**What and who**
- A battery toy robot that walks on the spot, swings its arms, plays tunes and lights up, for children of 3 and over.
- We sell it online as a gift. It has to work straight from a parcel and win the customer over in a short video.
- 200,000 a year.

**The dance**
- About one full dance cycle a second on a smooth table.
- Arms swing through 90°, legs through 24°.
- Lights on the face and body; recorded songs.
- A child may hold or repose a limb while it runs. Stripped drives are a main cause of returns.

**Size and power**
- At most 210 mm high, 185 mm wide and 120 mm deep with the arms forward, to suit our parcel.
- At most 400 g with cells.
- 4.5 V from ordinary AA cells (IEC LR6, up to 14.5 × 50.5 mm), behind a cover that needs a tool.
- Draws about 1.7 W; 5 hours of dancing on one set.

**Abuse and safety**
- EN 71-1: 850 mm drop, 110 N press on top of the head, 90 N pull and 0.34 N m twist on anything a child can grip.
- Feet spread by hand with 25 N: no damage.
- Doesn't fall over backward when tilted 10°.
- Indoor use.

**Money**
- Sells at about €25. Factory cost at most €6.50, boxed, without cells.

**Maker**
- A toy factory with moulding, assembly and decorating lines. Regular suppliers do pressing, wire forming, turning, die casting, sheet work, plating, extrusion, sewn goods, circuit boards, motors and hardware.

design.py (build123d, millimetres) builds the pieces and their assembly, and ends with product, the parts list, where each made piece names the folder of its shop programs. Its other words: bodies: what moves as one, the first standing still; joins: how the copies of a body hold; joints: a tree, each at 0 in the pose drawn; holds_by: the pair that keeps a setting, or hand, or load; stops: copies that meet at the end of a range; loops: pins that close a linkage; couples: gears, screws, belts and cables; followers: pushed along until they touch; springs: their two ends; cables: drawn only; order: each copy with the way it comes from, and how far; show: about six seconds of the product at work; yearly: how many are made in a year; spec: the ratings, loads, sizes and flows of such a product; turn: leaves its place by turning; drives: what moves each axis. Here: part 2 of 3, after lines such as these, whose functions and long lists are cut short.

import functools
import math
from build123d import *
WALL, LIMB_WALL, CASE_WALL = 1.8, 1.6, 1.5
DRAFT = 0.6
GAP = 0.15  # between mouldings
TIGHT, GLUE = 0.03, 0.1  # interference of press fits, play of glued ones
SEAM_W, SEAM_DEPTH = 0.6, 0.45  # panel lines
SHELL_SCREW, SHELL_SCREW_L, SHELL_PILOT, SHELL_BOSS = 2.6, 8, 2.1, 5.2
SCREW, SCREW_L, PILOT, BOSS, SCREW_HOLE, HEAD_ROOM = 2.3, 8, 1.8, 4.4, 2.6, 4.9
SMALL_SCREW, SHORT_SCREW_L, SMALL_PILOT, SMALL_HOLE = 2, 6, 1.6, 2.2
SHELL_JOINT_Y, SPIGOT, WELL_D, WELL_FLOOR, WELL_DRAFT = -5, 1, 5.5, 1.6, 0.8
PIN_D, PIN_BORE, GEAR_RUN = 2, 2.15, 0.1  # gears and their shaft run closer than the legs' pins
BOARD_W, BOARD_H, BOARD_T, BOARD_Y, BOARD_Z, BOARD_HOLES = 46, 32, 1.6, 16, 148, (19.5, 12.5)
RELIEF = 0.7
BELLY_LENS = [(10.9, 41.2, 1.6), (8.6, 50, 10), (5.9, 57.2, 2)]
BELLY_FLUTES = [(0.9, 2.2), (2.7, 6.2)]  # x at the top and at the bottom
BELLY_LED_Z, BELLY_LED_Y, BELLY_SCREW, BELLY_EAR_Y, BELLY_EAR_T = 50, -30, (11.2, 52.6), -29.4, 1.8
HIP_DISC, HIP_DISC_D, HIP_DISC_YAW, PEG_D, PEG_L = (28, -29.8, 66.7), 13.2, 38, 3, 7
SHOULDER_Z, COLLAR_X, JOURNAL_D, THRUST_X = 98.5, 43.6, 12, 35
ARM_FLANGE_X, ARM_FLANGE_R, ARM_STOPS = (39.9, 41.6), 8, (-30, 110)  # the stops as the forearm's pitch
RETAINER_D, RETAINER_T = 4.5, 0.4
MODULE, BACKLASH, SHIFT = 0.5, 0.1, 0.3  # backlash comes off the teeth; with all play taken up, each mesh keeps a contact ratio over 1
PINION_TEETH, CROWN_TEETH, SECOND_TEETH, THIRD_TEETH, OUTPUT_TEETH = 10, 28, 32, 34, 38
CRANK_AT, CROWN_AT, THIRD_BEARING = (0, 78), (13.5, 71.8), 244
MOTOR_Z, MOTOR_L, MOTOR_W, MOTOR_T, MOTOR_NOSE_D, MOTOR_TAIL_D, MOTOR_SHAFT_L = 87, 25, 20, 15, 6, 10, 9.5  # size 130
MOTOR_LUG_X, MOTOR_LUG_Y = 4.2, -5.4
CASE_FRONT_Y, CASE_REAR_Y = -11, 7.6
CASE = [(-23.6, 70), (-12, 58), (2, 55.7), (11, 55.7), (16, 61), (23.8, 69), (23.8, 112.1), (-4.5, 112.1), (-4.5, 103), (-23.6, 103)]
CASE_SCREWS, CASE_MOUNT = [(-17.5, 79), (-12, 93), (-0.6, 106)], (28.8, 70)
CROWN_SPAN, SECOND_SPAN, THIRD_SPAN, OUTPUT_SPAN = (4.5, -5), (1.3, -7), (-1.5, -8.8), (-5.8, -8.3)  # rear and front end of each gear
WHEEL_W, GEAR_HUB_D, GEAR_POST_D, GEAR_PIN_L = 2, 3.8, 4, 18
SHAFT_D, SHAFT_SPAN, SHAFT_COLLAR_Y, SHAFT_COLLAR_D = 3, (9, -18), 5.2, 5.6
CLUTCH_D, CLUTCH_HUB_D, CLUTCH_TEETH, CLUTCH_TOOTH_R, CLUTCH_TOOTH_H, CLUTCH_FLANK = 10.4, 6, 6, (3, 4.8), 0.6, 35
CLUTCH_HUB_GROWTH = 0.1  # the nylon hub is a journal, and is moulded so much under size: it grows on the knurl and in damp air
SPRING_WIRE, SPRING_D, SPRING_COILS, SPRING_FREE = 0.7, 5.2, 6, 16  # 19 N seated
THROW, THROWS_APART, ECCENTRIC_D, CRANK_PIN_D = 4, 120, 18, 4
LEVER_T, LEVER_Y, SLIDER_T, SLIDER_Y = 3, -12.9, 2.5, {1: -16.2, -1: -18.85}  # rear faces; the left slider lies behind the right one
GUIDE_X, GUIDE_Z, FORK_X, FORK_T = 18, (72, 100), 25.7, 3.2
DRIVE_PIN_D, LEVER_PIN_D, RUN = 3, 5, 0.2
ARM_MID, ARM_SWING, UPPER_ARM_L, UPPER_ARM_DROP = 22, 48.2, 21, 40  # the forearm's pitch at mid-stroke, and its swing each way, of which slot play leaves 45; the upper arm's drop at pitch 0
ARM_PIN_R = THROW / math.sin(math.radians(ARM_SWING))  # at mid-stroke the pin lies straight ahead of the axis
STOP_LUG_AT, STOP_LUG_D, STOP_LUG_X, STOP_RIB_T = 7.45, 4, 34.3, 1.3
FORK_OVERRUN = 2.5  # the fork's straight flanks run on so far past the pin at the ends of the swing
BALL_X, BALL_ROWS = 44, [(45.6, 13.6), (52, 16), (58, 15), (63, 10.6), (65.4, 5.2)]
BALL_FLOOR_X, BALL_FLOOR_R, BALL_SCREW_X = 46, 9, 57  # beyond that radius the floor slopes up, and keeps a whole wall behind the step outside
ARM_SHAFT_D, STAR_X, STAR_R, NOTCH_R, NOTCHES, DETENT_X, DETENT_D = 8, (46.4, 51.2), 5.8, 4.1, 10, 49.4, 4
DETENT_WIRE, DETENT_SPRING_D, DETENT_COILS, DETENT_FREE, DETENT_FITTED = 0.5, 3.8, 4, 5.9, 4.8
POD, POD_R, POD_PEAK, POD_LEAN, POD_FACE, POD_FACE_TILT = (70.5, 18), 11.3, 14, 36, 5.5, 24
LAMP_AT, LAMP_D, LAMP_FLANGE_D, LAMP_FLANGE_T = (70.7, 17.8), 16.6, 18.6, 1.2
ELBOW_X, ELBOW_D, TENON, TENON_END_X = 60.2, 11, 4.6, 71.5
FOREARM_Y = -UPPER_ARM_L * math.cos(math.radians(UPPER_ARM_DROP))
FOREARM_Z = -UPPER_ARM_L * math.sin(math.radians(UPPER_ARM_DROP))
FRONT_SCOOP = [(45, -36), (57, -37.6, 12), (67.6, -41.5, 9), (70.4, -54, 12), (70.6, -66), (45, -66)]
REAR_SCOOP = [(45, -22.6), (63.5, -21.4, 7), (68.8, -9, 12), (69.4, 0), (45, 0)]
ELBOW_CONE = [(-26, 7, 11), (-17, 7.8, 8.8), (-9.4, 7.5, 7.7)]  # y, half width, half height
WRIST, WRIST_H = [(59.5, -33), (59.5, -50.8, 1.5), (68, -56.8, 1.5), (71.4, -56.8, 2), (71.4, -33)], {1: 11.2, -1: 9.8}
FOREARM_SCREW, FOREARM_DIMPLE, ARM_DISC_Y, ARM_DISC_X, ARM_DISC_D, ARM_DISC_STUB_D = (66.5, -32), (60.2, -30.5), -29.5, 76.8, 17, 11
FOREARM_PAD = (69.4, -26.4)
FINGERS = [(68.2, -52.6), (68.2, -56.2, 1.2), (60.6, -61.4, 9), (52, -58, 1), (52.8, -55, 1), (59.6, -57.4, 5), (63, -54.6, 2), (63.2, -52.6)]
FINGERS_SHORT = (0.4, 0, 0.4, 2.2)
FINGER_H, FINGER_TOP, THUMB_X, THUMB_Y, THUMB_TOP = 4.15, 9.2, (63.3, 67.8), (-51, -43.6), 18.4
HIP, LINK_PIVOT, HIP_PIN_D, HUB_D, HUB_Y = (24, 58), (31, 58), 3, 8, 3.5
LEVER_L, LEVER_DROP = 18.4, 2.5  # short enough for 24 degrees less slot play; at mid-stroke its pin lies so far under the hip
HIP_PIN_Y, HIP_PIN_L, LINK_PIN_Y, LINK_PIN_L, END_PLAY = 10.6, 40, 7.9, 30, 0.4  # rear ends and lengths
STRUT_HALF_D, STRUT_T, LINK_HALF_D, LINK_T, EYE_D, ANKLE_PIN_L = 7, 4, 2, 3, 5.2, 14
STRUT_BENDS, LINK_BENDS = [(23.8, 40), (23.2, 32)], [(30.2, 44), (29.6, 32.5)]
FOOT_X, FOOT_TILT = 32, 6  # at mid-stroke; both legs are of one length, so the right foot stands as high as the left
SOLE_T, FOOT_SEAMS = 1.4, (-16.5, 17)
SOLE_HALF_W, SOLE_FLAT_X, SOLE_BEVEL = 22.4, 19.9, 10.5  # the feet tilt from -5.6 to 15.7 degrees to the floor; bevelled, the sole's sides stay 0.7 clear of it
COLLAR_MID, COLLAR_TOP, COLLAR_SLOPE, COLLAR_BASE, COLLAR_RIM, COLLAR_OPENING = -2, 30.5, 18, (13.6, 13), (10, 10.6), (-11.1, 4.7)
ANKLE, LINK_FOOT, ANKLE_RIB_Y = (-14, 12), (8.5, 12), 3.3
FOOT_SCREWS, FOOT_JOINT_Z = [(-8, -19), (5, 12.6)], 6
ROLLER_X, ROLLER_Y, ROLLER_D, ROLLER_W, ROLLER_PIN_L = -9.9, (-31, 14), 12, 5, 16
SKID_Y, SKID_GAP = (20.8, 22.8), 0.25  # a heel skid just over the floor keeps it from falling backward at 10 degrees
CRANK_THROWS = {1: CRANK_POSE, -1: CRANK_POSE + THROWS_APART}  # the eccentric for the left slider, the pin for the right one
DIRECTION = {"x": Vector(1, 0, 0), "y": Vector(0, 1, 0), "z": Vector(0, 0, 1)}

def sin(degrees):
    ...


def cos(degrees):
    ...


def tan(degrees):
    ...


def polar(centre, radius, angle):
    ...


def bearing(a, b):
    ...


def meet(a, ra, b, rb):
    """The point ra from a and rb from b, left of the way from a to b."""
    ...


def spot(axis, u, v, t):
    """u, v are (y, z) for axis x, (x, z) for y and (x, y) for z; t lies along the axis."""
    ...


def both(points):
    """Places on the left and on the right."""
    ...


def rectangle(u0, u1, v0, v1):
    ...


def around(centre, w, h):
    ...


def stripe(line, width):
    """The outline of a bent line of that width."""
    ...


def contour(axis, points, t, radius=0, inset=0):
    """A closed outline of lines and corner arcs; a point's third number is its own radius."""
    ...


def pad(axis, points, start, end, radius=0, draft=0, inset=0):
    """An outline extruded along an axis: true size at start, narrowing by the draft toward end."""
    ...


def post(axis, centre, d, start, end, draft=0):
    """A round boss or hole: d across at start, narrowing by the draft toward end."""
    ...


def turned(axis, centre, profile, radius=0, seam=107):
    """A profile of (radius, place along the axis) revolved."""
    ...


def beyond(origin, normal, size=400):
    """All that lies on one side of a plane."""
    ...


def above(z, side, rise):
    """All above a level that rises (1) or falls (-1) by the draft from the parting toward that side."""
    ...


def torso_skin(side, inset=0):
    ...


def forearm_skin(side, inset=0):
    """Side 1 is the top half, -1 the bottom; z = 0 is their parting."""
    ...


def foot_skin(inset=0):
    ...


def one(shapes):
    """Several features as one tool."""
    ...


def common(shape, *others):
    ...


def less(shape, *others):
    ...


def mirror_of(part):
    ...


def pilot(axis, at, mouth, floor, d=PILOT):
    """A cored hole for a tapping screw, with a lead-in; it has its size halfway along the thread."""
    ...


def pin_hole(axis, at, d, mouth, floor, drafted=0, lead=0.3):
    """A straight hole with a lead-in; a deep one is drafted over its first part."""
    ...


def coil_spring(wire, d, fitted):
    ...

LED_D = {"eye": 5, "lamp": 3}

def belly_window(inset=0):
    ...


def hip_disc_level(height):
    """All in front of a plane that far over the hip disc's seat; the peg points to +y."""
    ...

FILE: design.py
def make_hip_disc():
    with BuildPart() as disc:
        add(less(common(post("y", (0, 0), HIP_DISC_D + 0.1, 8, -12, DRAFT), hip_disc_level(0)), hip_disc_level(2.3)))
        add(common(less(post("y", (0, 0), HIP_DISC_D - 2.4, 8, -12), post("y", (0, 0), 5.6, 9, -13)), hip_disc_level(1.9)), mode=Mode.SUBTRACT)
        add([common(post("y", polar((0, 0), 4.1, angle), 1.6, 8, -12), hip_disc_level(1.3)) for angle in (0, 90, 180, 270)], mode=Mode.SUBTRACT)
        add(turned("y", (0, 0), [(0, -1.3), (PEG_D / 2, -1.3), (PEG_D / 2, PEG_L - 0.9), (PEG_D / 2 - 0.4, PEG_L - 0.5), (0, PEG_L - 0.5)]))
    return disc.part


@functools.cache
def make_belly_lens():
    led, (x, z), back = (0, BELLY_LED_Z), BELLY_SCREW, BELLY_EAR_Y + BELLY_EAR_T
    ears = [rectangle(hand * 5.2, hand * (x + 2.4), z - 2.5, z + 2.9) for hand in (1, -1)]
    with BuildPart() as lens:
        add(common(belly_window(), torso_skin(-1, -2 * RELIEF - 0.4)))
        flutes = [pad("y", stripe([(top, BELLY_LENS[-1][1] - 1.5), (bottom, BELLY_LENS[0][1] + 1.5)], SEAM_W), -20, -45) for top, bottom in BELLY_FLUTES]
        add(less(Compound([*flutes, *(flute.mirror(Plane.YZ) for flute in flutes)]), torso_skin(-1, -2 * RELIEF - 0.1)), mode=Mode.SUBTRACT)
        # LED socket and two screw ears
        inside = [post("y", led, LED_D["lamp"] + 2.4, BELLY_LED_Y, -45, -DRAFT), *(pad("y", ear, BELLY_EAR_Y, -45, 1, -DRAFT) for ear in ears)]
        add(less(one([torso_skin(-1, 1), *common(belly_window(1.5), torso_skin(-1, -0.2)).solids()]), *inside), mode=Mode.SUBTRACT)
        add([pad("y", ear, BELLY_EAR_Y, back, 1) for ear in ears])
        add(pad("y", rectangle(-12, 12, 38, 46), -26.2, -20), mode=Mode.SUBTRACT)  # no feather edge below
        add([pin_hole("y", led, LED_D["lamp"] + GLUE, BELLY_LED_Y, BELLY_LED_Y - 4.4), post("y", led, 4.4, BELLY_LED_Y, -25),
             *(post("y", at, SMALL_HOLE, back, BELLY_EAR_Y) for at in both([BELLY_SCREW]))], mode=Mode.SUBTRACT)
    return lens.part


# ---- Upper arm: drawn hanging, lamp pod on top; side -1 is the front half, 1 the rear
def shoulder_ball(side, inset=0):
    (x0, r0), *middle, (x1, r1) = BALL_ROWS
    with BuildPart() as ball:
        with BuildSketch():
            with BuildLine():
                if inset:
                    rows = [(x0 + inset + 1, r0 - inset + 1.4), *((x - inset * (x - 52) / 14, r - inset * r / 16) for x, r in middle), (x1 - inset, r1 - inset / 2)]
                    Polyline(rows[-1], (x1 - inset + 0.2, 0), (BALL_FLOOR_X - 0.3, 0), (BALL_FLOOR_X, BALL_FLOOR_R), rows[0])
                else:
                    rows = BALL_ROWS
                    Polyline(rows[-1], (x1 + 0.6, r1 - 0.2), (x1 + 0.7, r1 - 1.4), (x1 + 1.1, r1 - 1.6), (x1 + 1.2, 0), (BALL_X - 0.1, 0), (BALL_X + 0.3, 11.3), (x0 - 0.1, 11.6), rows[0])
                Spline(rows)
            make_face()
        revolve(axis=Axis.X)
    return ball.part.rotate(Axis.X, 90 + side * 90)


def lamp_pod(side, inset=0):
    """An egg whose point leans up and outward."""
    r, peak = POD_R - inset, POD_PEAK - inset * 1.3
    with BuildPart() as pod:
        with BuildSketch():
            with BuildLine():
                CenterArc((0, 0), r, 180, -90)
                Bezier((0, r), (peak * 0.45, r), (peak, r * 0.42), (peak, 0))
                Line((peak, 0), (-r, 0))
            make_face()
        revolve(axis=Axis.X)
    return pod.part.rotate(Axis.X, 90 + side * 90).rotate(Axis.Y, POD_LEAN - 90).translate((POD[0], 0, POD[1]))


def limb(start, end, d, side):
    """A round bar between two points (x, z) of the parting plane."""
    a, b = (Vector(p[0], 0, p[1]) for p in (start, end))
    return Solid.make_cylinder(d / 2, (b - a).length, Plane(a, x_dir=(0, -side, 0), z_dir=b - a))


POD_NECK, POD_NECK_D = ((57, 6), (POD[0] - 3, POD[1] - 2.6)), 9.6


def elbow(side, inset=0):
    """A round-ended bar from the ball down to the forearm's axis."""
    r = ELBOW_D / 2 - inset
    return turned("z", (ELBOW_X, 0), [(0, -4), (r, -4), (r, -UPPER_ARM_L - r, r - 0.6), (0, -UPPER_ARM_L - r)], seam=-90 * side)


def upper_arm_room(side, inset=LIMB_WALL):
    """Only the rear half is hollow under the lamp."""
    pod = [lamp_pod(side, inset), limb(*POD_NECK, POD_NECK_D - 2 * inset, side)] if side > 0 else []
    return one([shoulder_ball(side, inset), elbow(side, inset), *pod])


def pod_face(back=0):
    """All in front of the pod's slanted rim."""
    normal = Vector(0, -cos(POD_FACE_TILT), -sin(POD_FACE_TILT))
    return beyond(spot("y", *POD, 0) + normal * (POD_FACE - back), normal)


def key_outline(across, angle=0):
    return [polar((0, 0), across / math.sqrt(2), angle + 90 * k) for k in range(4)]


def arm_sleeve(side):
    """The arm's journal, with a flange against pulling out and, on its lower half, a lug for the stops."""
    r, (inner, outer), end = JOURNAL_D / 2, ARM_FLANGE_X, THRUST_X + 0.05
    sleeve = turned("x", (0, 0), [(0, end - 0.3), (r - 0.3, end), (r, end + 0.3), (r, inner - 0.15), (ARM_FLANGE_R, inner), (ARM_FLANGE_R, outer - 0.1), (r, outer + 0.1), (r, BALL_X + 1), (0, BALL_X + 1)], seam=90 + side * 90)
    lug = turned("x", (0, 0), [(0, end + 1.6), (ARM_FLANGE_R, end + 2.2), (ARM_FLANGE_R, inner), (0, inner)], seam=90 + side * 90)
    return [sleeve, *less(lug, beyond((0, 0, 0), (0, 0, 1))).solids()]


def upper_arm_half(side):
    """What both halves have: sleeve, ball, fin, pod, elbow and its square tenon."""
    fin = Solid.revolve(Face(contour("y", [(47.4, 12), (48.4, 16.6, 1), (54.6, 19, 2), (60.6, 12.4), (55, 10)], 0)).rotate(Axis.X, -30), 78, Axis.X)
    tenon = pad("x", [(y, z - UPPER_ARM_L) for y, z in key_outline(TENON, 45 - UPPER_ARM_DROP - 90)], ELBOW_X + 2, TENON_END_X)
    tenon = common(tenon, pad("x", around((0, -UPPER_ARM_L), 9, TENON + 1), 50, 80))
    pod = less(one([lamp_pod(side), limb(*POD_NECK, POD_NECK_D, side)]), pod_face())
    seam = pad("y", stripe([(45.9, -8.6), (51.5, -8.6), (51.5, -4.4), (63.8, -2.6)], SEAM_W * 0.8), side * 5, side * 20)
    ball = less(shoulder_ball(side), less(seam, shoulder_ball(side).scale(1 - SEAM_DEPTH / 16, about=(53, 0, 0))))
    body = one([*ball.solids(), *arm_sleeve(side), fin, *pod.solids(), elbow(side), *tenon.solids()])
    return common(body, beyond((0, 0, 0), (0, side, 0)))


def sleeve_bore():
    return post("x", (0, 0), ARM_SHAFT_D + 2 * GAP, THRUST_X - 1, BALL_FLOOR_X + 0.5)


def lamp_opening():
    return post("y", LAMP_AT, LAMP_D + 2 * GAP, 0.01, -15, -12)


def lamp_ribs():
    """Three ribs under the lens's flange."""
    return [pad("y", stripe([polar(LAMP_AT, r, angle) for r in (LAMP_D / 2 - 0.8, POD_PEAK)], 1.2), -1, 12, draft=-DRAFT) for angle in (90, 170, -30)]


def lamp_key(grow=0):
    """Stands in the notch of the lens's flange."""
    return rectangle(-0.5 - grow, 0.5 + grow, LAMP_D / 2 + 0.3 - grow, LAMP_FLANGE_D)


BALL_SCREW, BALL_JOINT_Y = (BALL_SCREW_X, -2), 1


@functools.cache
def make_left_upper_arm_front():
    with BuildPart() as half:
        add(upper_arm_half(-1))
        add(less(upper_arm_room(-1), post("y", BALL_SCREW, BOSS, 0, -20, -DRAFT)), mode=Mode.SUBTRACT)
        add(post("y", BALL_SCREW, BOSS - 0.06, BALL_JOINT_Y + SPIGOT, -1, -DRAFT))
        add([sleeve_bore(), lamp_opening(), pilot("y", BALL_SCREW, BALL_JOINT_Y + SPIGOT, -12.5)], mode=Mode.SUBTRACT)
    return half.part


def ball_well():
    return post("y", BALL_SCREW, HEAD_ROOM, BALL_JOINT_Y + SPIGOT + 1.3, 20, -DRAFT)


DETENT_Y = NOTCH_R + DETENT_D / 2 / sin(45)
DETENT_SEAT_Y = DETENT_Y + math.sqrt(DETENT_D**2 - (DETENT_SPRING_D - 2 * DETENT_WIRE)**2) / 2
DETENT_FLOOR_Y = DETENT_SEAT_Y + DETENT_FITTED


@functools.cache
def make_left_upper_arm_rear():
    key = pad("y", [(LAMP_AT[0] + u, LAMP_AT[1] + v) for u, v in lamp_key()], -2, 3)
    with BuildPart() as half:
        add(upper_arm_half(1))
        detent_block = pad("y", rectangle(BALL_X, BALL_SCREW_X - 1, -3.3, 3.3), STAR_R + 0.3, 20, draft=-DRAFT)
        add(less(upper_arm_room(1), post("y", BALL_SCREW, HEAD_ROOM + 2.2, BALL_JOINT_Y, 20, -DRAFT), detent_block, *lamp_ribs()), mode=Mode.SUBTRACT)
        add(post("y", (DETENT_X, 0), DETENT_D + 0.3, STAR_R, DETENT_FLOOR_Y, DRAFT), mode=Mode.SUBTRACT)
        add([sleeve_bore(), ball_well(), post("y", BALL_SCREW, SCREW_HOLE, 0, 5), post("y", BALL_SCREW, BOSS + 0.2, 0, BALL_JOINT_Y + SPIGOT),
             less(post("y", LAMP_AT, LAMP_FLANGE_D + 0.2, -1, LAMP_FLANGE_T + 0.05), key)], mode=Mode.SUBTRACT)
    return half.part


def make_right_upper_arm_front():
    return mirror_of(make_left_upper_arm_front())


def make_right_upper_arm_rear():
    return mirror_of(make_left_upper_arm_rear())


LAMP_SOCKET_Z = -1.2


def make_shoulder_lens():
    """A dome along z."""
    r, socket = LAMP_D / 2, (LED_D["lamp"] + GLUE) / 2
    with BuildPart() as lens:
        add(turned("z", (0, 0), [(0, 7.8), (r - 0.1, 7.8, 7.2), (r, 0), (LAMP_FLANGE_D / 2, 0), (LAMP_FLANGE_D / 2, -LAMP_FLANGE_T), (r - 1.3, -LAMP_FLANGE_T), (r - 1.5, 5.4, 3.9),
                                 (socket + 1.2, 6), (socket + 1.1, LAMP_SOCKET_Z), (socket + 0.2, LAMP_SOCKET_Z), (socket, LAMP_SOCKET_Z + 0.3), (socket, 6.2), (0, 6.3)]))
        gate_flat = pad("z", rectangle(LAMP_FLANGE_D / 2 - 0.5, LAMP_FLANGE_D, -4, 4), 0, -2)
        add([pad("z", lamp_key(0.1), 0, -2), gate_flat], mode=Mode.SUBTRACT)
    return lens.part


def detent_star():
    """Notches with square flanks, one of them on the pin's side; they have their size under the ball."""
    flank = (math.sqrt(2 * STAR_R**2 - NOTCH_R**2) - NOTCH_R) / 2
    half = math.degrees(math.asin(flank / STAR_R))
    outline = [polar((0, 0), r, 90 + 360 * k / NOTCHES + angle) for k in range(NOTCHES) for r, angle in ((STAR_R, -half), (NOTCH_R, 0), (STAR_R, half))]
    return pad("x", outline, *STAR_X, draft=DRAFT, inset=(STAR_X[0] - DETENT_X) * tan(DRAFT))


def make_arm_crank():
    disc = THRUST_X - 0.3
    with BuildPart() as crank:
        add(turned("x", (0, 0), [(0, disc - 1.8), (7.5, disc - 1.8), (7.5, disc), (ARM_SHAFT_D / 2, disc), (ARM_SHAFT_D / 2, DETENT_X), (0, DETENT_X)]))
        add(detent_star())
        with BuildSketch(Plane.YZ.offset(disc - 1.8)):
            with Locations((0, -STOP_LUG_AT / 2)):
                SlotCenterToCenter(STOP_LUG_AT, STOP_LUG_D, rotation=90)
        extrude(amount=STOP_LUG_X - disc + 1.8)
        add(turned("x", (0, ARM_PIN_R), [(0, FORK_X), (1.1, FORK_X), (DRIVE_PIN_D / 2, FORK_X + 0.4), (DRIVE_PIN_D / 2, disc - 1), (0, disc - 1)]))
        add(turned("x", (0, 0), [(0, disc - 2), (3.4, disc - 2), (2.6, disc - 1), (2.4, STAR_X[1] + 1), (0, STAR_X[1] + 1)]), mode=Mode.SUBTRACT)
    return crank.part


def make_detent_spring():
    return coil_spring(DETENT_WIRE, DETENT_SPRING_D, DETENT_FITTED)


# ---- Forearm: side 1 is the top half, -1 the bottom, parted at z = 0
def scoops(side, grow=0):
    return [pad("z", outline, -side, side * 20, draft=-1, inset=-grow) for outline in (FRONT_SCOOP, REAR_SCOOP)]


def wrist(side, inset=0):
    """Its plan, rounded over along the sides and at the knuckles."""
    (x0, y1), (_, y0), (x1, _) = (WRIST[k][:2] for k in (0, 2, 4))
    top, under = side * WRIST_H[side], -side * 2.5
    section = [(x0 - 0.1, under), (x1 + 0.1, under), (x1 - 0.25, top, 3.2), (x0 + 0.25, top, 3.2)]
    flank = [(y0 - 0.1, under), (y1 + 1, under), (y1 + 1, top + side * 0.2), (y0 + 0.25, top + side * 0.2, 2.6)]
    return common(pad("z", WRIST, -side * 0.7, side * 15, draft=DRAFT, inset=inset), pad("y", section, -60, -30, inset=inset), pad("x", flank, 55, 75, inset=inset)).solid()


def elbow_cone(side, inset=0):
    """On the bottom half it runs on under the elbow."""
    rows = ELBOW_CONE[:2] if side > 0 else ELBOW_CONE
    with BuildPart() as cone:
        for y, w, h in rows:
            with BuildSketch(Plane.XZ.offset(-y)):
                with Locations((ELBOW_X + 0.3, 0)):
                    Ellipse(h - inset, w - inset, rotation=90)
        loft(ruled=True)
        add(beyond((0, rows[-1][0] - 0.2 - inset, 0), (0, 1, side * tan(1))), mode=Mode.SUBTRACT)
    return cone.part


def knuckle_pockets(side, grow=0):
    """Half of the sunk panel on the outside, beside a rib."""
    floor = [(75.9 - grow, side * (1 - 2 * grow)), (90, side * (1 - 2 * grow)), (90, side * 14), (75.1 - grow, side * 14)]
    return common(pad("y", floor, -50, -36), pad("z", rectangle(70, 95, -46.4 - grow, -39.4 + grow), -side * 5, side * 15, draft=-DRAFT))


def forearm_room(side, inset=LIMB_WALL):
    egg_room = less(forearm_skin(side, inset), *scoops(side, inset), knuckle_pockets(side, inset * 0.8), disc_flat(side, inset))
    # where the three hollows meet, the walls between them end blunt
    blunt = [pad("z", rectangle(*plan), -side, side * height, draft=1) for plan, height in (((67, 71.8, -48.6, -40), WRIST_H[side] - LIMB_WALL - 0.8), ((62, 67.6, -25, -18.8), 5))]
    return one([*egg_room.solids(), wrist(side, inset), elbow_cone(side, inset), *blunt])


def forearm_openings(side):
    """For the elbow and its tenon, the fingers and the disc's stub."""
    tilt = Location((0, 0, -FOREARM_Z)) * Rot(UPPER_ARM_DROP - 90, 0, 0)
    arch = pad("y", [(ELBOW_X - 5.85, -1), (ELBOW_X + 5.85, -1), (ELBOW_X + 5.75, 6.2, 5.4), (ELBOW_X - 5.75, 6.2, 5.4)], -5, FOREARM_Y - 6)
    reach = FINGER_TOP if side > 0 else FINGER_TOP - 4 * FINGER_H
    window = pad("z", [(60.9, -62), (68.35, -62), (68.35, -51), (63.1, -51), (60.9, -54.4)], -side, reach + side * 0.12, draft=DRAFT, inset=-0.12)
    notch = pad("x", around((FOREARM_Y, 0), TENON + 0.1, TENON + 0.1), ELBOW_X + 2, TENON_END_X + 0.3)
    lug = pad("x", around((ARM_DISC_Y - ARM_DISC_STUB_D / 2, 0), 2.4, ARM_DISC_LUG + 2 * GAP), 73, 85)
    return [arch if side > 0 else elbow(1, -0.2).moved(tilt), notch, window, post("x", (ARM_DISC_Y, 0), ARM_DISC_STUB_D + 2 * GAP, 73, 85), lug]


def disc_flat(side, grow=0):
    """The flat on which the disc sits."""
    return pad("z", rectangle(ARM_DISC_X - grow, 85, ARM_DISC_Y - ARM_DISC_D / 2 - GAP - grow, ARM_DISC_Y + ARM_DISC_D / 2 + GAP + grow), -side, side * 16, draft=-DRAFT)


def forearm_half(side, inside):
    """What both halves have; inside: the bosses of this one."""
    line = stripe([(77, -22.5), (65.4, -23.6), (65.4, -38.5)], SEAM_W * 0.8)
    sunk = [pad("z", line, side * 3, side * 20), post("z", FOREARM_DIMPLE, 3.6, side * 3, side * 20), pad("z", around(FOREARM_PAD, 3, 3.6), side * 3, side * 20, 0.7)]
    marks = less(one(sunk), forearm_skin(side, SEAM_DEPTH))
    shield = less(forearm_skin(side), *scoops(side), knuckle_pockets(side), *marks.solids(), disc_flat(side))
    body = common(one([*shield.solids(), wrist(side), elbow_cone(side)]), beyond((0, 0, 0), (0, 0, side)))
    # a saddle for the elbow's tenon
    saddle = pad("z", rectangle(TENON_END_X - 2.6, TENON_END_X - 0.4, FOREARM_Y - 4, FOREARM_Y + 4), -side, side * 16, draft=-DRAFT)
    return less(body, less(forearm_room(side), saddle, *inside), *forearm_openings(side))


def thumb_hole():
    return pad("z", rectangle(*THUMB_X, *THUMB_Y), WRIST_H[1] - 4, 20, inset=-GAP)


FOREARM_JOINT_Z = -1


@functools.cache
def make_left_forearm_top():
    with BuildPart() as half:
        add(forearm_half(1, [post("z", FOREARM_SCREW, BOSS, 0, 20, -DRAFT)]))
        add(post("z", FOREARM_SCREW, BOSS - 0.06, FOREARM_JOINT_Z - SPIGOT, 1, -DRAFT))
        add([thumb_hole(), pilot("z", FOREARM_SCREW, FOREARM_JOINT_Z - SPIGOT, 12)], mode=Mode.SUBTRACT)
    return half.part


def forearm_well():
    return post("z", FOREARM_SCREW, HEAD_ROOM, FOREARM_JOINT_Z - SPIGOT - 1.3, -20, -DRAFT)


@functools.cache
def make_left_forearm_bottom():
    with BuildPart() as half:
        add(forearm_half(-1, [post("z", FOREARM_SCREW, HEAD_ROOM + 2.2, FOREARM_JOINT_Z, -20, -DRAFT)]))
        add([forearm_well(), post("z", FOREARM_SCREW, SCREW_HOLE, 0, -5), post("z", FOREARM_SCREW, BOSS + 0.2, 0, FOREARM_JOINT_Z - SPIGOT)], mode=Mode.SUBTRACT)
    return half.part


def make_right_forearm_top():
    return mirror_of(make_left_forearm_top())


def make_right_forearm_bottom():
    return mirror_of(make_left_forearm_bottom())

@functools.cache
def make_left_fist():
    with BuildPart() as fist:
        for k, short in enumerate(FINGERS_SHORT):
            top = FINGER_TOP - k * FINGER_H
            plan = [(p[0] + short, p[1] - 0.4 * short, p[2]) if p[0] < 54 else p for p in FINGERS]
            steps = ((0, 0.65), (0.7, 0), (FINGER_H - 0.7, 0), (FINGER_H + 0.03, 0.68))
            add(Solid.make_loft([contour("z", plan, top - down, inset=inset) for down, inset in steps], ruled=True))
        front, rear = THUMB_Y
        thumb = [(-53.6, 5), (rear, 5), (rear, WRIST_H[1] + 1.5, 4), (front + 3.2, THUMB_TOP, 1.6), (front, THUMB_TOP, 1.2), (front, FINGER_TOP - 0.2), (-53.6, FINGER_TOP - 0.2)]
        add(common(pad("x", thumb, 60, 70), pad("y", rectangle(*THUMB_X, 5.1, THUMB_TOP + 1), -54, rear + 1, draft=DRAFT)))
    return fist.part


def make_right_fist():
    return mirror_of(make_left_fist())


ARM_DISC_GROOVE, ARM_DISC_LUG = 1.8, 2


def make_forearm_disc():
    """Along z, standing on its seat."""
    r, stub = ARM_DISC_D / 2, ARM_DISC_STUB_D / 2
    with BuildPart() as disc:
        add(turned("z", (0, 0), [(0, 3.2), (3, 3.2, 0.4), (3.1, 2.5), (3.9, 2.5), (4, 3), (5.2, 3, 0.4), (5.4, 2), (r - 0.1, 1.7, 0.6), (r, 0), (stub, 0), (stub, -ARM_DISC_GROOVE),
                                 (stub + 1.1, -ARM_DISC_GROOVE), (stub + 1.05, -ARM_DISC_GROOVE - 1.2), (stub - 1.2, -ARM_DISC_GROOVE - 1.2), (stub - 1.35, 1.1), (0, 1.1)]))
        add(pad("z", rectangle(stub - 0.5, stub + 1, -ARM_DISC_LUG / 2, ARM_DISC_LUG / 2), 0.1, -ARM_DISC_GROOVE - 0.1))  # against turning
        with Locations((0, 0, 1.3)), PolarLocations(6.9, 4, 45):
            Cylinder(0.8, 2, align=(Align.CENTER, Align.CENTER, Align.MIN), mode=Mode.SUBTRACT)
    return disc.part


# ---- Legs and feet
FOOT_Z = ROLLER_D / 2 - (SOLE_T + PIN_D / 2) * cos(FOOT_TILT) - ROLLER_X * sin(FOOT_TILT)


def on_foot(point):
    """A point (x, z) of the left foot, as it stands."""
    return polar((FOOT_X, FOOT_Z), math.hypot(*point), bearing((0, 0), point) + FOOT_TILT)


def lever_angle(slider_z):
    """How far the leg's lever points down, for that height of its slider."""
    return math.degrees(math.asin((LEVER_DROP - slider_z) / LEVER_L))


LEVER_PIN = polar(HIP, LEVER_L, 180 + lever_angle(0))


def drafted_bar(outline, half_depth, radius=0):
    """A flat member along y, widest at y = 0."""
    return [pad("y", outline, 0, side * half_depth, radius, DRAFT) for side in (1, -1)]


def drafted_eye(at, d, front, rear):
    return turned("y", at, [(0, front), (d / 2 + front * tan(DRAFT), front), (d / 2, 0), (d / 2 - rear * tan(DRAFT), rear), (0, rear)])


def along_lever(points, angle):
    """Points given by their distance from the hip and their height over a line that points so far down."""
    return [(*polar(polar(HIP, u, 180 + angle), v, 90 + angle), *r) for u, v, *r in points]


# A leg begins to yield at 35 to 40 N sideways at its sole, in strut and lever alike. The lever's root leans up, away from the strut.
LEVER_ROOT = -12
LEVER = [*along_lever([(2.5, -5.2, 1), (1.3, -3.5), (1.3, 3.5), (2.5, 5.2, 1)], LEVER_ROOT), *along_lever([(10, 6.2, 8), (LEVER_L + 4, 5.2, 4.4), (LEVER_L + 4, -3.6, 3.6)], lever_angle(0))]
LEVER_RIB = along_lever([(4.8, -1.2), (3.7, -3.2), (1.9, -4.35), (1.3, -3.5), (1.3, 3.5), (1.9, 4.35), (3.7, 3.2), (4.8, 1.2)], LEVER_ROOT)


@functools.cache
def make_left_leg_strut():
    """Only the part between belly and collar shows."""
    ankle, lever_front = on_foot(ANKLE), LEVER_Y - LEVER_T
    eye, knee = ANKLE_RIB_Y - GAP, polar(STRUT_BENDS[1], 0.45, -5)
    thick, slim = (stripe([polar(knee, 3, 85), polar(knee, -1, 85), ankle], t) for t in (STRUT_T + 0.3, STRUT_T - 0.9))
    flank = [(1, HIP[1]), (LEVER_Y + 0.5, HIP[1]), (LEVER_Y + 0.5, HIP[1] - 5), (0.5 - STRUT_HALF_D, HIP[1] - 12), (1, HIP[1] - 12)]
    with BuildPart() as strut:
        add(drafted_bar(stripe([HIP, STRUT_BENDS[0], polar(STRUT_BENDS[1], 0.5, 85)], STRUT_T), STRUT_HALF_D, 0.6))
        add(post("y", HIP, HUB_D - 0.4, HUB_Y, STRUT_HALF_D + 1, -DRAFT), mode=Mode.SUBTRACT)  # room for the boss of the hip pin
        add(common(pad("y", stripe([HIP, STRUT_BENDS[0]], STRUT_T - 0.1), -1, LEVER_Y, draft=DRAFT), pad("x", flank, 15, 35)))
        add(drafted_bar(thick[:2] + slim[2:4] + thick[4:], eye - 0.3))
        add([drafted_eye(ankle, EYE_D, -eye, eye), drafted_eye(HIP, HUB_D, lever_front, HUB_Y)])
        add([pad("y", LEVER, LEVER_Y, lever_front), pad("y", LEVER_RIB, LEVER_Y, 2, draft=DRAFT, inset=0.01)])
        tip, r = SLIDER_Y[-1] - SLIDER_T - 0.4, LEVER_PIN_D / 2
        add(turned("y", LEVER_PIN, [(0.8, LEVER_Y - 1), (0.9, tip), (r - 0.4, tip), (r, tip + 0.4), (r, LEVER_Y - 1)]))
        add([*(pin_hole("y", HIP, HIP_PIN_D + GAP, end, 0, abs(end) - 1.8) for end in (HUB_Y, lever_front)), pin_hole("y", ankle, PIN_D - TIGHT, -eye, eye + 1)], mode=Mode.SUBTRACT)
    return strut.part


def make_right_leg_strut():
    return mirror_of(make_left_leg_strut())


def make_leg_link():
    """The blade beside the strut."""
    foot, eye = on_foot(LINK_FOOT), ANKLE_RIB_Y - GAP
    with BuildPart() as link:
        add(drafted_bar(stripe([LINK_PIVOT, *LINK_BENDS, foot], LINK_T), LINK_HALF_D - 0.1))
        add([drafted_eye(LINK_PIVOT, EYE_D, -LINK_HALF_D, LINK_HALF_D), drafted_eye(foot, EYE_D, -eye, eye)])
        add([pin_hole("y", LINK_PIVOT, PIN_BORE, LINK_HALF_D, -3), pin_hole("y", foot, PIN_D - TIGHT, -eye, eye + 1)], mode=Mode.SUBTRACT)
    return link.part


def ankle_collar(inset=0):
    """A cone whose top slopes down toward the robot's middle."""
    rows = [(z, COLLAR_MID, 0, w - inset, l - inset) for z, (w, l) in ((17, COLLAR_BASE), (COLLAR_TOP + 5, COLLAR_RIM))]
    cone = Solid.make_loft([contour("z", around((x, y), 2 * w, 2 * l), z, min(w, l) - 2) for z, x, y, w, l in rows], ruled=True)
    return less(cone, beyond((COLLAR_MID, 0, COLLAR_TOP - inset * 1.1), (-sin(COLLAR_SLOPE), 0, cos(COLLAR_SLOPE))))


def collar_opening():
    return pad("z", rectangle(*COLLAR_OPENING, -STRUT_HALF_D - 0.5, STRUT_HALF_D + 0.5), 23.5, 45, 1.2)


def foot_room(inset=LIMB_WALL):
    return one([foot_skin(inset), *ankle_collar(inset).solids()])


def ankle_ribs(start, end, draft):
    """Bearings of the two ankle pins, half in the dome and half on the sole."""
    return [pad("z", around((x, side * (ANKLE_RIB_Y + 0.8)), 5.8, 1.5), start, end, draft=draft) for x, _ in (ANKLE, LINK_FOOT) for side in (1, -1)]


def ankle_bores():
    return [post("y", at, PIN_BORE, -ANKLE_PIN_L / 2, ANKLE_PIN_L / 2) for at in (ANKLE, LINK_FOOT)]


@functools.cache
def make_left_foot():
    with BuildPart() as foot:
        add(common(foot_skin(), above(SOLE_T, 1, 0)))
        add(less(one([pad("z", around((0, y), 60, SEAM_W), 2.6, 30) for y in FOOT_SEAMS]), foot_skin(SEAM_DEPTH)), mode=Mode.SUBTRACT)
        add(ankle_collar())
        inside = [*ankle_ribs(ANKLE[1], 40, -DRAFT), *(post("z", at, BOSS, FOOT_JOINT_Z, 40, -DRAFT) for at in FOOT_SCREWS)]
        add(less(foot_room(), *inside), mode=Mode.SUBTRACT)
        add([collar_opening(), *ankle_bores(), *(pilot("z", at, FOOT_JOINT_Z, FOOT_JOINT_Z + 7.5) for at in FOOT_SCREWS)], mode=Mode.SUBTRACT)
    return foot.part


def sole_wells():
    return [post("z", at, HEAD_ROOM, FOOT_JOINT_Z - 1.3, -1, -DRAFT) for at in FOOT_SCREWS]


AXLE_Z = SOLE_T + PIN_D / 2


def roller_windows():
    """Each roller's opening, and the slots under the bridges that carry its axle."""
    tools = []
    for y in ROLLER_Y:
        tools += [pad("z", around((ROLLER_X, y), ROLLER_D + 1.2, ROLLER_W + 0.75), -1, 5.2, 1, DRAFT),
                  pad("y", [(ROLLER_X - 1.15, -1), (ROLLER_X + 1.15, -1), (ROLLER_X + 1.08, AXLE_Z + 1.05, 1.05), (ROLLER_X - 1.08, AXLE_Z + 1.05, 1.05)], y - ROLLER_W / 2 - 2.2, y + ROLLER_W / 2 + 2.2)]
    return tools


def sole_bevels():
    """All under the two bevels along the sole's sides."""
    return [pad("y", [(side * SOLE_FLAT_X, 0), polar((side * SOLE_FLAT_X, 0), 7, 90 - side * (90 - SOLE_BEVEL)), (side * 32, 0)], -48, 30) for side in (1, -1)]


@functools.cache
def make_left_sole():
    with BuildPart() as sole:
        add(common(foot_skin(0.25), pad("z", around((0, 0), 2 * SOLE_HALF_W, 100), 0, SOLE_T)))
        add(sole_bevels(), mode=Mode.SUBTRACT)
        add([*ankle_ribs(ANKLE[1], 1, -DRAFT), *(post("z", at, HEAD_ROOM + 2.2, FOOT_JOINT_Z + SPIGOT, 1, -DRAFT) for at in FOOT_SCREWS)])
        stop = ANKLE_PIN_L / 2 + END_PLAY / 2 + 0.85  # posts beyond the pins' ends, tied to the bearings by a web
        for x, z in (ANKLE, LINK_FOOT):
            add(pad("z", around((x, 0), 1.3, 2 * stop), z - EYE_D / 2 - 0.6, 1, draft=-DRAFT))
            add([pad("z", around((x, side * stop), 2, 1.6), z + 0.2, 1, draft=-DRAFT) for side in (1, -1)])
        bridge = [(ROLLER_X - 2.8, 1), (ROLLER_X + 2.8, 1), (ROLLER_X + 2.5, AXLE_Z + 2.6, 2), (ROLLER_X - 2.5, AXLE_Z + 2.6, 2)]
        add([pad("y", bridge, y + side * (ROLLER_W / 2 + 0.3), y + side * (ROLLER_W / 2 + 2.2)) for y in ROLLER_Y for side in (1, -1)])
        for y, outward in zip(ROLLER_Y, (-1, 1)):  # each roller's pin lies between this block and the dome's wall
            end = y - outward * (ROLLER_PIN_L / 2 + 0.2)
            add(pad("z", rectangle(ROLLER_X - 2.2, ROLLER_X + 1.2, end, end - outward * 2.2), 1, AXLE_Z + 1))
        skid = pad("z", rectangle(ROLLER_X - 3, ROLLER_X + 1.2, *SKID_Y), 0.1, -5, 0.8, 2)
        add(common(skid, post("y", (ROLLER_X, AXLE_Z), ROLLER_D - 2 * SKID_GAP, 0, 30)))
        add([*ankle_bores(), *sole_wells(), *roller_windows(), *(post("z", at, SCREW_HOLE, 0, 12) for at in FOOT_SCREWS),
             *(post("z", at, BOSS + 0.25, FOOT_JOINT_Z, 12) for at in FOOT_SCREWS)], mode=Mode.SUBTRACT)
    return sole.part


def make_right_foot():
    return mirror_of(make_left_foot())


def make_right_sole():
    return mirror_of(make_left_sole())


def make_roller():
    r, w, bore = ROLLER_D / 2, ROLLER_W / 2, (PIN_D - 3 * TIGHT) / 2
    half = [(bore, w), (bore + 1.5, w), (bore + 1.6, 1), (r - 2.1, 1), (r - 2, w), (r - 0.3, w, 0.8)]
    with BuildPart() as roller:
        add(turned("z", (0, 0), [*half, (r + 0.01, 0, 3), *((p[0], -p[1], *p[2:]) for p in half[::-1])]))
    return roller.part


# ---- Gearbox: axes along y, gears drawn at their depth in the case
def centres(teeth):
    return MODULE * (teeth + PINION_TEETH) / 2


THIRD_AT = polar(CRANK_AT, centres(OUTPUT_TEETH), THIRD_BEARING)
SECOND_AT = meet(CROWN_AT, centres(SECOND_TEETH), THIRD_AT, centres(THIRD_TEETH))
GEAR_PINS = [(CROWN_AT, CROWN_SPAN), (SECOND_AT, SECOND_SPAN), (THIRD_AT, THIRD_SPAN)]


def half_tooth(teeth, shift, radius):
    """Half the angle that an involute tooth of 20 degrees takes at that radius."""
    pitch = MODULE * teeth / 2
    pressure = math.acos(min(pitch * cos(20) / radius, 1))
    thick = MODULE * (math.pi / 2 + 2 * shift * tan(20)) - BACKLASH / 2
    return math.degrees(thick / (2 * pitch) + tan(20) - math.radians(20) - math.tan(pressure) + pressure)


def spur(axis, teeth, shift, start, end):
    """A spur gear with a tooth on +x."""
    pitch = MODULE * teeth / 2
    root, tip = pitch + MODULE * (shift - 1.25), pitch + MODULE * (shift + (0.9 if shift > 0 else 1))
    foot = max(root, pitch * cos(20))
    radii, edges = [foot, foot + (tip - foot) * 0.45, tip], []
    for k in range(teeth):
        def flank(side, tooth=k):
            points = [(r, 360 * tooth / teeth + side * half_tooth(teeth, shift, r)) for r in radii]
            return [spot(axis, *polar((0, 0), r, a), start) for r, a in [(root, points[0][1]), *points]]
        up, down, following = flank(-1), flank(1), flank(-1, k + 1)
        edges += [Edge.make_three_point_arc(*up[1:]), Edge.make_line(up[3], down[3]), Edge.make_three_point_arc(*down[:0:-1]), Edge.make_line(down[0], following[0])]
        edges += [Edge.make_line(*up[:2]), Edge.make_line(down[1], down[0])] if foot > root else []
    return Solid.extrude(Face(Wire(edges)), DIRECTION[axis] * (end - start))


PINION_Z, PINION_L = CROWN_AT[1] + 6.4, 4.6


def make_motor_pinion():
    with BuildPart() as pinion:
        add(spur("z", PINION_TEETH, SHIFT, 0, PINION_L))
        add(pin_hole("z", (0, 0), PIN_D - 2 * TIGHT, PINION_L, -1), mode=Mode.SUBTRACT)
    return pinion.part


CROWN_R, CROWN_TIP_Y, CROWN_ROOT_Y = 8, 2.2, 3.3


def crown_tooth():
    """On +x. At each radius it is the rack tooth that suits the pinion there."""
    wires = []
    for r in (6.8, CROWN_R - 0.05):
        rolling = r * PINION_TEETH / CROWN_TEETH
        pressure = math.degrees(math.acos(MODULE * PINION_TEETH / 2 * cos(20) / rolling))
        half = rolling * math.radians(180 / PINION_TEETH - half_tooth(PINION_TEETH, SHIFT, rolling)) - BACKLASH / 2
        rows = [(y, half + (y - rolling) * tan(pressure)) for y in (CROWN_TIP_Y, CROWN_ROOT_Y + 0.02)]
        wires.append(contour("x", [*rows, *((y, -w) for y, w in rows[::-1])], r))
    return Solid.make_loft(wires, ruled=True)


def gear_bore(span, d=PIN_D):
    return pin_hole("y", (0, 0), d + GEAR_RUN, span[0], span[1] - 1)


def make_crown_gear():
    """The tooth force holds its back on its post; the long hub keeps it from tipping."""
    rear, front = CROWN_SPAN
    with BuildPart() as gear:
        add(post("y", (0, 0), 2 * CROWN_R, CROWN_ROOT_Y, rear))
        add([crown_tooth().rotate(Axis.Y, 360 * k / CROWN_TEETH) for k in range(CROWN_TEETH)])
        add(spur("y", PINION_TEETH, SHIFT, CROWN_ROOT_Y, THIRD_SPAN[0]))
        add(post("y", (0, 0), GEAR_HUB_D, THIRD_SPAN[0], front, DRAFT))
        add(gear_bore(CROWN_SPAN), mode=Mode.SUBTRACT)
    return gear.part


def make_second_gear():
    rear, front = SECOND_SPAN
    pinion_end = THIRD_SPAN[0] - WHEEL_W - 0.7
    with BuildPart() as gear:
        add(spur("y", SECOND_TEETH, -SHIFT, rear, rear - WHEEL_W))
        add(spur("y", PINION_TEETH, SHIFT, rear - WHEEL_W, pinion_end))
        add(post("y", (0, 0), GEAR_HUB_D, pinion_end, front, DRAFT))
        add(gear_bore(SECOND_SPAN), mode=Mode.SUBTRACT)
    return gear.part


def make_third_gear():
    rear, front = THIRD_SPAN
    with BuildPart() as gear:
        add(spur("y", THIRD_TEETH, -SHIFT, rear, rear - WHEEL_W))
        add(spur("y", PINION_TEETH, SHIFT, rear - WHEEL_W, front))
        add(gear_bore(THIRD_SPAN), mode=Mode.SUBTRACT)
    return gear.part


def clutch_teeth(grow=0):
    """Radial ridges that widen outward, so that they bear all along as they ride up; the flanks have their angle at the mean radius."""
    face, (inner, outer) = OUTPUT_SPAN[1], CLUTCH_TOOTH_R
    wires = []
    for r in (inner - 4 * grow, outer + 20 * grow):
        top, foot = (2 * r / (inner + outer) * (0.2 + height / tan(CLUTCH_FLANK)) + grow for height in (0, CLUTCH_TOOTH_H + 0.1))
        wires.append(contour("x", [(face + 0.1, foot), (face - CLUTCH_TOOTH_H - grow, top), (face - CLUTCH_TOOTH_H - grow, -top), (face + 0.1, -foot)], r))
    return [Solid.make_loft(wires, ruled=True).rotate(Axis.Y, 360 * k / CLUTCH_TEETH) for k in range(CLUTCH_TEETH)]


def make_output_gear():
    with BuildPart() as gear:
        add(spur("y", OUTPUT_TEETH, -SHIFT, *OUTPUT_SPAN))
        add(clutch_teeth())
        add(gear_bore(OUTPUT_SPAN, SHAFT_D), mode=Mode.SUBTRACT)
    return gear.part


CRANK_HUB_Y = CASE_FRONT_Y - CASE_WALL - 0.3


def make_clutch_ring():
    face, hub = OUTPUT_SPAN[1], (CLUTCH_HUB_D - CLUTCH_HUB_GROWTH) / 2
    with BuildPart() as ring:
        add(turned("y", (0, 0), [(0, face), (CLUTCH_D / 2 - 0.04, face), (CLUTCH_D / 2, CASE_FRONT_Y + 0.25), (hub, CASE_FRONT_Y + 0.25), (hub, CRANK_HUB_Y + 0.3), (hub - 0.3, CRANK_HUB_Y), (0, CRANK_HUB_Y)]))
        add([*clutch_teeth(0.03), pin_hole("y", (0, 0), SHAFT_D - TIGHT, face, CRANK_HUB_Y - 1)], mode=Mode.SUBTRACT)
    return ring.part


SHAFT_L, SHAFT_COLLAR_T = SHAFT_SPAN[0] - SHAFT_SPAN[1], 1
SHAFT_KNURL = OUTPUT_SPAN[1] - 0.6 - SHAFT_SPAN[1]
SHAFT_PROFILE = [(0, 0), (SHAFT_D / 2 - 0.3, 0), (SHAFT_D / 2, 0.3), *((r, SHAFT_COLLAR_Y - SHAFT_SPAN[1] + z) for r, z in ((SHAFT_D / 2, 0), (SHAFT_COLLAR_D / 2, 0), (SHAFT_COLLAR_D / 2, SHAFT_COLLAR_T), (SHAFT_D / 2, SHAFT_COLLAR_T))),
                 (SHAFT_D / 2, SHAFT_L - 0.3), (SHAFT_D / 2 - 0.3, SHAFT_L), (0, SHAFT_L)]


def make_output_shaft():
    """Along z from its knurled front end."""
    with BuildPart() as shaft:
        with BuildSketch(Plane.XZ):
            Polygon(SHAFT_PROFILE, align=None)
        revolve(axis=Axis.Z)
    return shaft.part


SPRING_FITTED = SHAFT_COLLAR_Y - OUTPUT_SPAN[0]


def make_clutch_spring():
    return coil_spring(SPRING_WIRE, SPRING_D, SPRING_FITTED)


ECCENTRIC_Y = (SLIDER_Y[1] + 1.5, SLIDER_Y[1] - SLIDER_T + 0.1)


def make_crank():
    tip = SLIDER_Y[-1] - SLIDER_T - 0.4
    with BuildPart() as crank:
        with BuildSketch(Plane.XZ.offset(-ECCENTRIC_Y[0])):
            with Locations(polar((0, 0), THROW, CRANK_THROWS[1])):
                Circle(ECCENTRIC_D / 2)
        extrude(amount=ECCENTRIC_Y[0] - ECCENTRIC_Y[1])
        add(post("y", polar((0, 0), THROW, CRANK_THROWS[1]), ECCENTRIC_D - 3.6, ECCENTRIC_Y[0], ECCENTRIC_Y[0] - 1.5), mode=Mode.SUBTRACT)
        add(post("y", (0, 0), 7, ECCENTRIC_Y[0] - 2, CRANK_HUB_Y))
        add(turned("y", polar((0, 0), THROW, CRANK_THROWS[-1]), [(0, tip), (CRANK_PIN_D / 2 - 0.4, tip), (CRANK_PIN_D / 2, tip + 0.4), (CRANK_PIN_D / 2, ECCENTRIC_Y[1] + 1), (0, ECCENTRIC_Y[1] + 1)]))
        add(pin_hole("y", (0, 0), SHAFT_D - TIGHT, CRANK_HUB_Y, ECCENTRIC_Y[1] - 0.1), mode=Mode.SUBTRACT)
    return crank.part


def slider(hand):
    """At mid-stroke: a plate on four posts, with a cross slot for the crank, a tongue for the opposite leg's lever, and a deep web whose fork takes the arm's pin.

    Two posts that lie diagonally about the crank guide it, so that it cannot lock; the other two slots are wider.
    """
    rear, z, (lower, upper) = SLIDER_Y[hand], CRANK_AT[1], GUIDE_Z
    follower = (ECCENTRIC_D if hand > 0 else CRANK_PIN_D) + RUN
    edge, ear, ring, (pin_x, pin_z) = GUIDE_X + 5, THROW + 5, LEVER_PIN_D / 2 + 3, LEVER_PIN
    low, top, outer, web_foot = z - ECCENTRIC_D / 2 - 3.5, SHOULDER_Z + 4.4, FORK_X + FORK_T, lower + 6
    ears = [[(side * x, v, r) for x, v, r in ((edge, upper + ear, 4.5), (GUIDE_X - 5, upper + ear, 4.5), (GUIDE_X - 5, upper - 4, 3))][::side] for side in (1, -1)]
    outline = [(-pin_x - ring - 0.2, pin_z - ring, ring - 0.2), (0.5, pin_z - ring, ring - 0.2), (0.5, low, 1.5), (GUIDE_X - 7, low, 2), (GUIDE_X - 4, lower - ear, 2), (edge, lower - ear, 4.9),
               (edge, lower + 2, 2), (outer + 0.1, web_foot - 0.5), (outer + 0.1, top + 0.1, 0.6), (edge, top + 0.1, 0.6), *ears[0], *ears[1], (-edge, lower - ear, 4.9), (-pin_x - ring - 0.2, lower - ear, 2)]
    slot, funnel = (DRIVE_PIN_D + RUN) / 2, FORK_OVERRUN - ARM_PIN_R * cos(ARM_SWING)
    web = [(rear - 1, web_foot - 1), (rear + 2, web_foot - 1), (funnel + 2.6, SHOULDER_Z - 6), (funnel + 2.6, top + 1), (rear - 1, top + 1)]
    # the mouth is a funnel: it gathers the arm's pin as the chassis goes in
    mouth = [(funnel + 2.7, slot + 1.5), (funnel, slot), (-ARM_PIN_R - slot - 0.3, slot, 1), (-ARM_PIN_R - slot - 0.3, -slot, 1), (funnel, -slot), (funnel + 2.7, -slot - 3)]
    with BuildPart() as plate:
        with BuildSketch(Plane.XZ.offset(-rear)):
            add(Face(contour("z", [(hand * p[0], *p[1:]) for p in outline], 0, 1)))
            with Locations((0, z)):
                SlotCenterToCenter(2 * THROW + 0.4, follower, mode=Mode.SUBTRACT)
            for side, play in ((hand, 0.3), (-hand, 0.8)):
                with Locations((side * GUIDE_X, upper), (-side * GUIDE_X, lower)):
                    SlotCenterToCenter(2 * THROW + 0.5 - play, BOSS + play, rotation=90, mode=Mode.SUBTRACT)
            with Locations((-hand * (pin_x + 0.4), pin_z)):
                SlotCenterToCenter(1.4, LEVER_PIN_D + RUN, mode=Mode.SUBTRACT)
        extrude(amount=SLIDER_T)
        add(common(pad("y", rectangle(hand * FORK_X, hand * outer, web_foot, top), rear - 0.4, funnel + 4, 0.6, DRAFT), pad("x", web, -40, 40)))
        add(pad("x", [(y, SHOULDER_Z + v, *r) for y, v, *r in mouth], -40, 40), mode=Mode.SUBTRACT)
    return plate.part


def make_left_slider():
    return slider(1)


def make_right_slider():
    return slider(-1)


MOTOR_X, MOTOR_RIBS_Z = CROWN_AT[0], (MOTOR_Z + 9, MOTOR_Z + 20)


def case_half(side, floor):
    """A tray with the motor's cradle; side -1 is the front half, 1 the rear."""
    outside, half_w = floor + side * CASE_WALL, MOTOR_W / 2
    tray = less(pad("y", CASE, outside, 0, 2, DRAFT, -CASE_WALL), pad("y", CASE, floor, 0, 2, -DRAFT))
    ribs = [rectangle(MOTOR_X - 6.3, MOTOR_X + half_w + 0.8, MOTOR_Z - 1.4, MOTOR_Z - 0.15), *(rectangle(MOTOR_X - half_w - 1.4, MOTOR_X + half_w + 0.8, z - 0.6, z + 0.6) for z in MOTOR_RIBS_Z)]
    body = one([*tray.solids(), *(pad("y", rib, 0, floor + side * 0.3, draft=-DRAFT) for rib in ribs)])
    return less(body, motor_can(0.08).translate((MOTOR_X, 0, MOTOR_Z)), post("z", (MOTOR_X, 0), MOTOR_NOSE_D + 0.1, MOTOR_Z - 3, MOTOR_Z + 1), motor_lug_window())


def motor_lug_window():
    return pad("z", rectangle(MOTOR_X - MOTOR_LUG_X - 1.7, MOTOR_X + MOTOR_LUG_X + 1.7, MOTOR_LUG_Y - 1.8, MOTOR_TAIL_D / 2 + 0.3), MOTOR_Z + MOTOR_L - 1, MOTOR_Z + MOTOR_L + 3, 1)


def make_gearbox_rear():
    outside, hip_mouth, shaft_mouth = CASE_REAR_Y + CASE_WALL, HUB_Y + RUN, SHAFT_COLLAR_Y + SHAFT_COLLAR_T + 0.25
    seats = [(at, span[0] + (0.02 if at == CROWN_AT else RUN)) for at, span in GEAR_PINS]
    with BuildPart() as case:
        add(case_half(1, CASE_REAR_Y))
        for hand in (1, -1):
            wing = [(11, HIP[1] + 0.5), (HIP[0] - 2, HIP[1] - 3.6), (LINK_PIVOT[0] + 0.8, HIP[1] - 3.6), (LINK_PIVOT[0] + 3, HIP[1]), (CASE_MOUNT[0] + 4, CASE_MOUNT[1] + 3.8), (22, CASE_MOUNT[1] + 3.8)]
            add(pad("y", [(hand * x, z) for x, z in wing], outside, CASE_REAR_Y, 2, 1.5))
        add([*(post("y", at, HIP_PIN_D + 3.4, outside, end, 1) for at in both([HIP]) for end in (hip_mouth, HIP_PIN_Y + 1.1)), *(post("y", at, PIN_D + 2.6, LINK_HALF_D + 0.3, 8, -DRAFT) for at in both([LINK_PIVOT]))])
        add([*(post("y", at, GEAR_POST_D, mouth, 8, -DRAFT) for at, mouth in seats), post("y", CRANK_AT, SHAFT_D + 3, shaft_mouth, 8)])
        add([post("y", at, BOSS + 2.2, CASE_REAR_Y - SPIGOT, 8) for at in CASE_SCREWS])
        # collars take the ends of the torso's two bosses: the left one locates the chassis, the right one is oblong and clocks it
        for at, oblong in zip(both([CASE_MOUNT]), (0, 0.4)):
            add(post("y", at, BOSS + 2.7, outside, outside + 1.5, 1))
            add([pin_hole("y", (at[0] + shift, at[1]), BOSS + GAP, outside + 1.5, outside, lead=0.4) for shift in sorted({-oblong / 2, oblong / 2})], mode=Mode.SUBTRACT)
        add([*(pin_hole("y", at, PIN_D - TIGHT, mouth, CASE_REAR_Y + 0.3, max(CASE_REAR_Y - mouth - 2, 0)) for at, mouth in seats), pin_hole("y", CRANK_AT, SHAFT_D + GEAR_RUN, shaft_mouth, 12),
             *(pin_hole("y", at, HIP_PIN_D - TIGHT, hip_mouth, HIP_PIN_Y, 4.6) for at in both([HIP])), *(pin_hole("y", at, PIN_D - TIGHT, LINK_HALF_D + 0.3, LINK_PIN_Y, 3.3) for at in both([LINK_PIVOT])),
             *(post("y", at, SCREW_HOLE, 5, 12) for at in CASE_SCREWS + both([CASE_MOUNT])), *(pin_hole("y", at, BOSS + 0.25, CASE_REAR_Y - SPIGOT, CASE_REAR_Y) for at in CASE_SCREWS)], mode=Mode.SUBTRACT)
    return case.part


GUIDES, GUIDE_END = both([(GUIDE_X, z) for z in GUIDE_Z]), SLIDER_Y[-1] - SLIDER_T - RUN


def make_gearbox_front():
    """The third gear's pin dowels it to the rear half, which keeps the last mesh at its distance; the other two pins have room for the mouldings' scatter."""
    inner = CASE_FRONT_Y - 0.3
    with BuildPart() as case:
        add(case_half(-1, CASE_FRONT_Y))
        add([*(post("y", at, GEAR_POST_D, span[1] - 0.3, inner, -DRAFT) for at, span in GEAR_PINS), *(post("y", at, BOSS, CASE_REAR_Y, inner, -DRAFT) for at in CASE_SCREWS)])
        add(pad("y", rectangle(CASE_SCREWS[2][0] + 1, MOTOR_X - MOTOR_W / 2 - 0.6, MOTOR_RIBS_Z[1] - 0.55, MOTOR_RIBS_Z[1] + 0.55), -0.1, inner, draft=-DRAFT))
        for at in GUIDES:
            add([post("y", at, BOSS + 2, SLIDER_Y[1] + 0.1, inner, -DRAFT), post("y", at, BOSS + 0.06, SLIDER_Y[1] + 0.1, GUIDE_END, DRAFT)])
        add([*(pin_hole("y", at, PIN_D + (GEAR_RUN / 2 if at == THIRD_AT else RUN), span[1] - 0.3, CASE_FRONT_Y + 0.4, max(span[1] - THIRD_SPAN[1] - 0.5, 0)) for at, span in GEAR_PINS),
             pin_hole("y", CRANK_AT, CLUTCH_HUB_D + GEAR_RUN, CASE_FRONT_Y, -14),
             *(pilot("y", at, CASE_REAR_Y, CASE_FRONT_Y) for at in CASE_SCREWS), *(pilot("y", at, GUIDE_END, CASE_FRONT_Y + 0.1) for at in GUIDES)], mode=Mode.SUBTRACT)
    return case.part


def make_board():
    with BuildPart() as board:
        with BuildSketch():
            RectangleRounded(BOARD_W, BOARD_H, 2)
            with GridLocations(2 * BOARD_HOLES[0], 2 * BOARD_HOLES[1], 2, 2):
                Circle(2.7 / 2, mode=Mode.SUBTRACT)
        extrude(amount=BOARD_T)
    return board.part


# ---- Bought parts
def tapping_screw(d, length, head_d, head_h, flange=0):
    shank = [(0, -length), (0.1 * d, -length), (d / 2, 0.8 * d - length), (d / 2, 0)]
    rim = [(flange / 2, 0), (flange / 2, 0.6), (head_d / 2, 0.6)] if flange else [(head_d / 2, 0)]
    with BuildPart() as screw:
        with BuildSketch(Plane.XZ):
            Polygon([*shank, *rim, (head_d / 2, 0.58 * head_h), (head_d / 3, head_h), (0, head_h)], align=None)
        revolve(axis=Axis.Z)
        with Locations((0, 0, head_h)):
            Box(d, 0.5, head_h, mode=Mode.SUBTRACT)
            Box(0.5, d, head_h, mode=Mode.SUBTRACT)
    return screw.part


def make_shell_screw():
    return tapping_screw(SHELL_SCREW, SHELL_SCREW_L, 4.9, 2.16)


def make_screw():
    return tapping_screw(SCREW, SCREW_L, 4.4, 1.9)


def make_small_screw():
    return tapping_screw(SMALL_SCREW, SHORT_SCREW_L, 3.8, 1.66)


def make_washer_head_screw():
    return tapping_screw(SCREW, SHORT_SCREW_L, 4.4, 1.9, 7)


def make_retaining_washer():
    """Its bore grips the door screw's thread, so that the screw stays in the door."""
    with BuildPart() as washer:
        Cylinder(RETAINER_D / 2, RETAINER_T, align=(Align.CENTER, Align.CENTER, Align.MIN))
        Hole(SCREW / 2)
    return washer.part


def make_pin(d, length):
    with BuildPart() as pin:
        Cylinder(d / 2, length, align=(Align.CENTER, Align.CENTER, Align.MIN))
        chamfer(pin.edges().filter_by(GeomType.CIRCLE), d / 10)
    return pin.part


def make_detent_ball():
    with BuildPart() as ball:
        Sphere(DETENT_D / 2)
    return ball.part


def motor_can(grow=0):
    return common(post("z", (0, 0), MOTOR_W + 2 * grow, -grow / 2, MOTOR_L + grow), pad("z", around((0, 0), 30, MOTOR_T + 2 * grow), -1, 30))
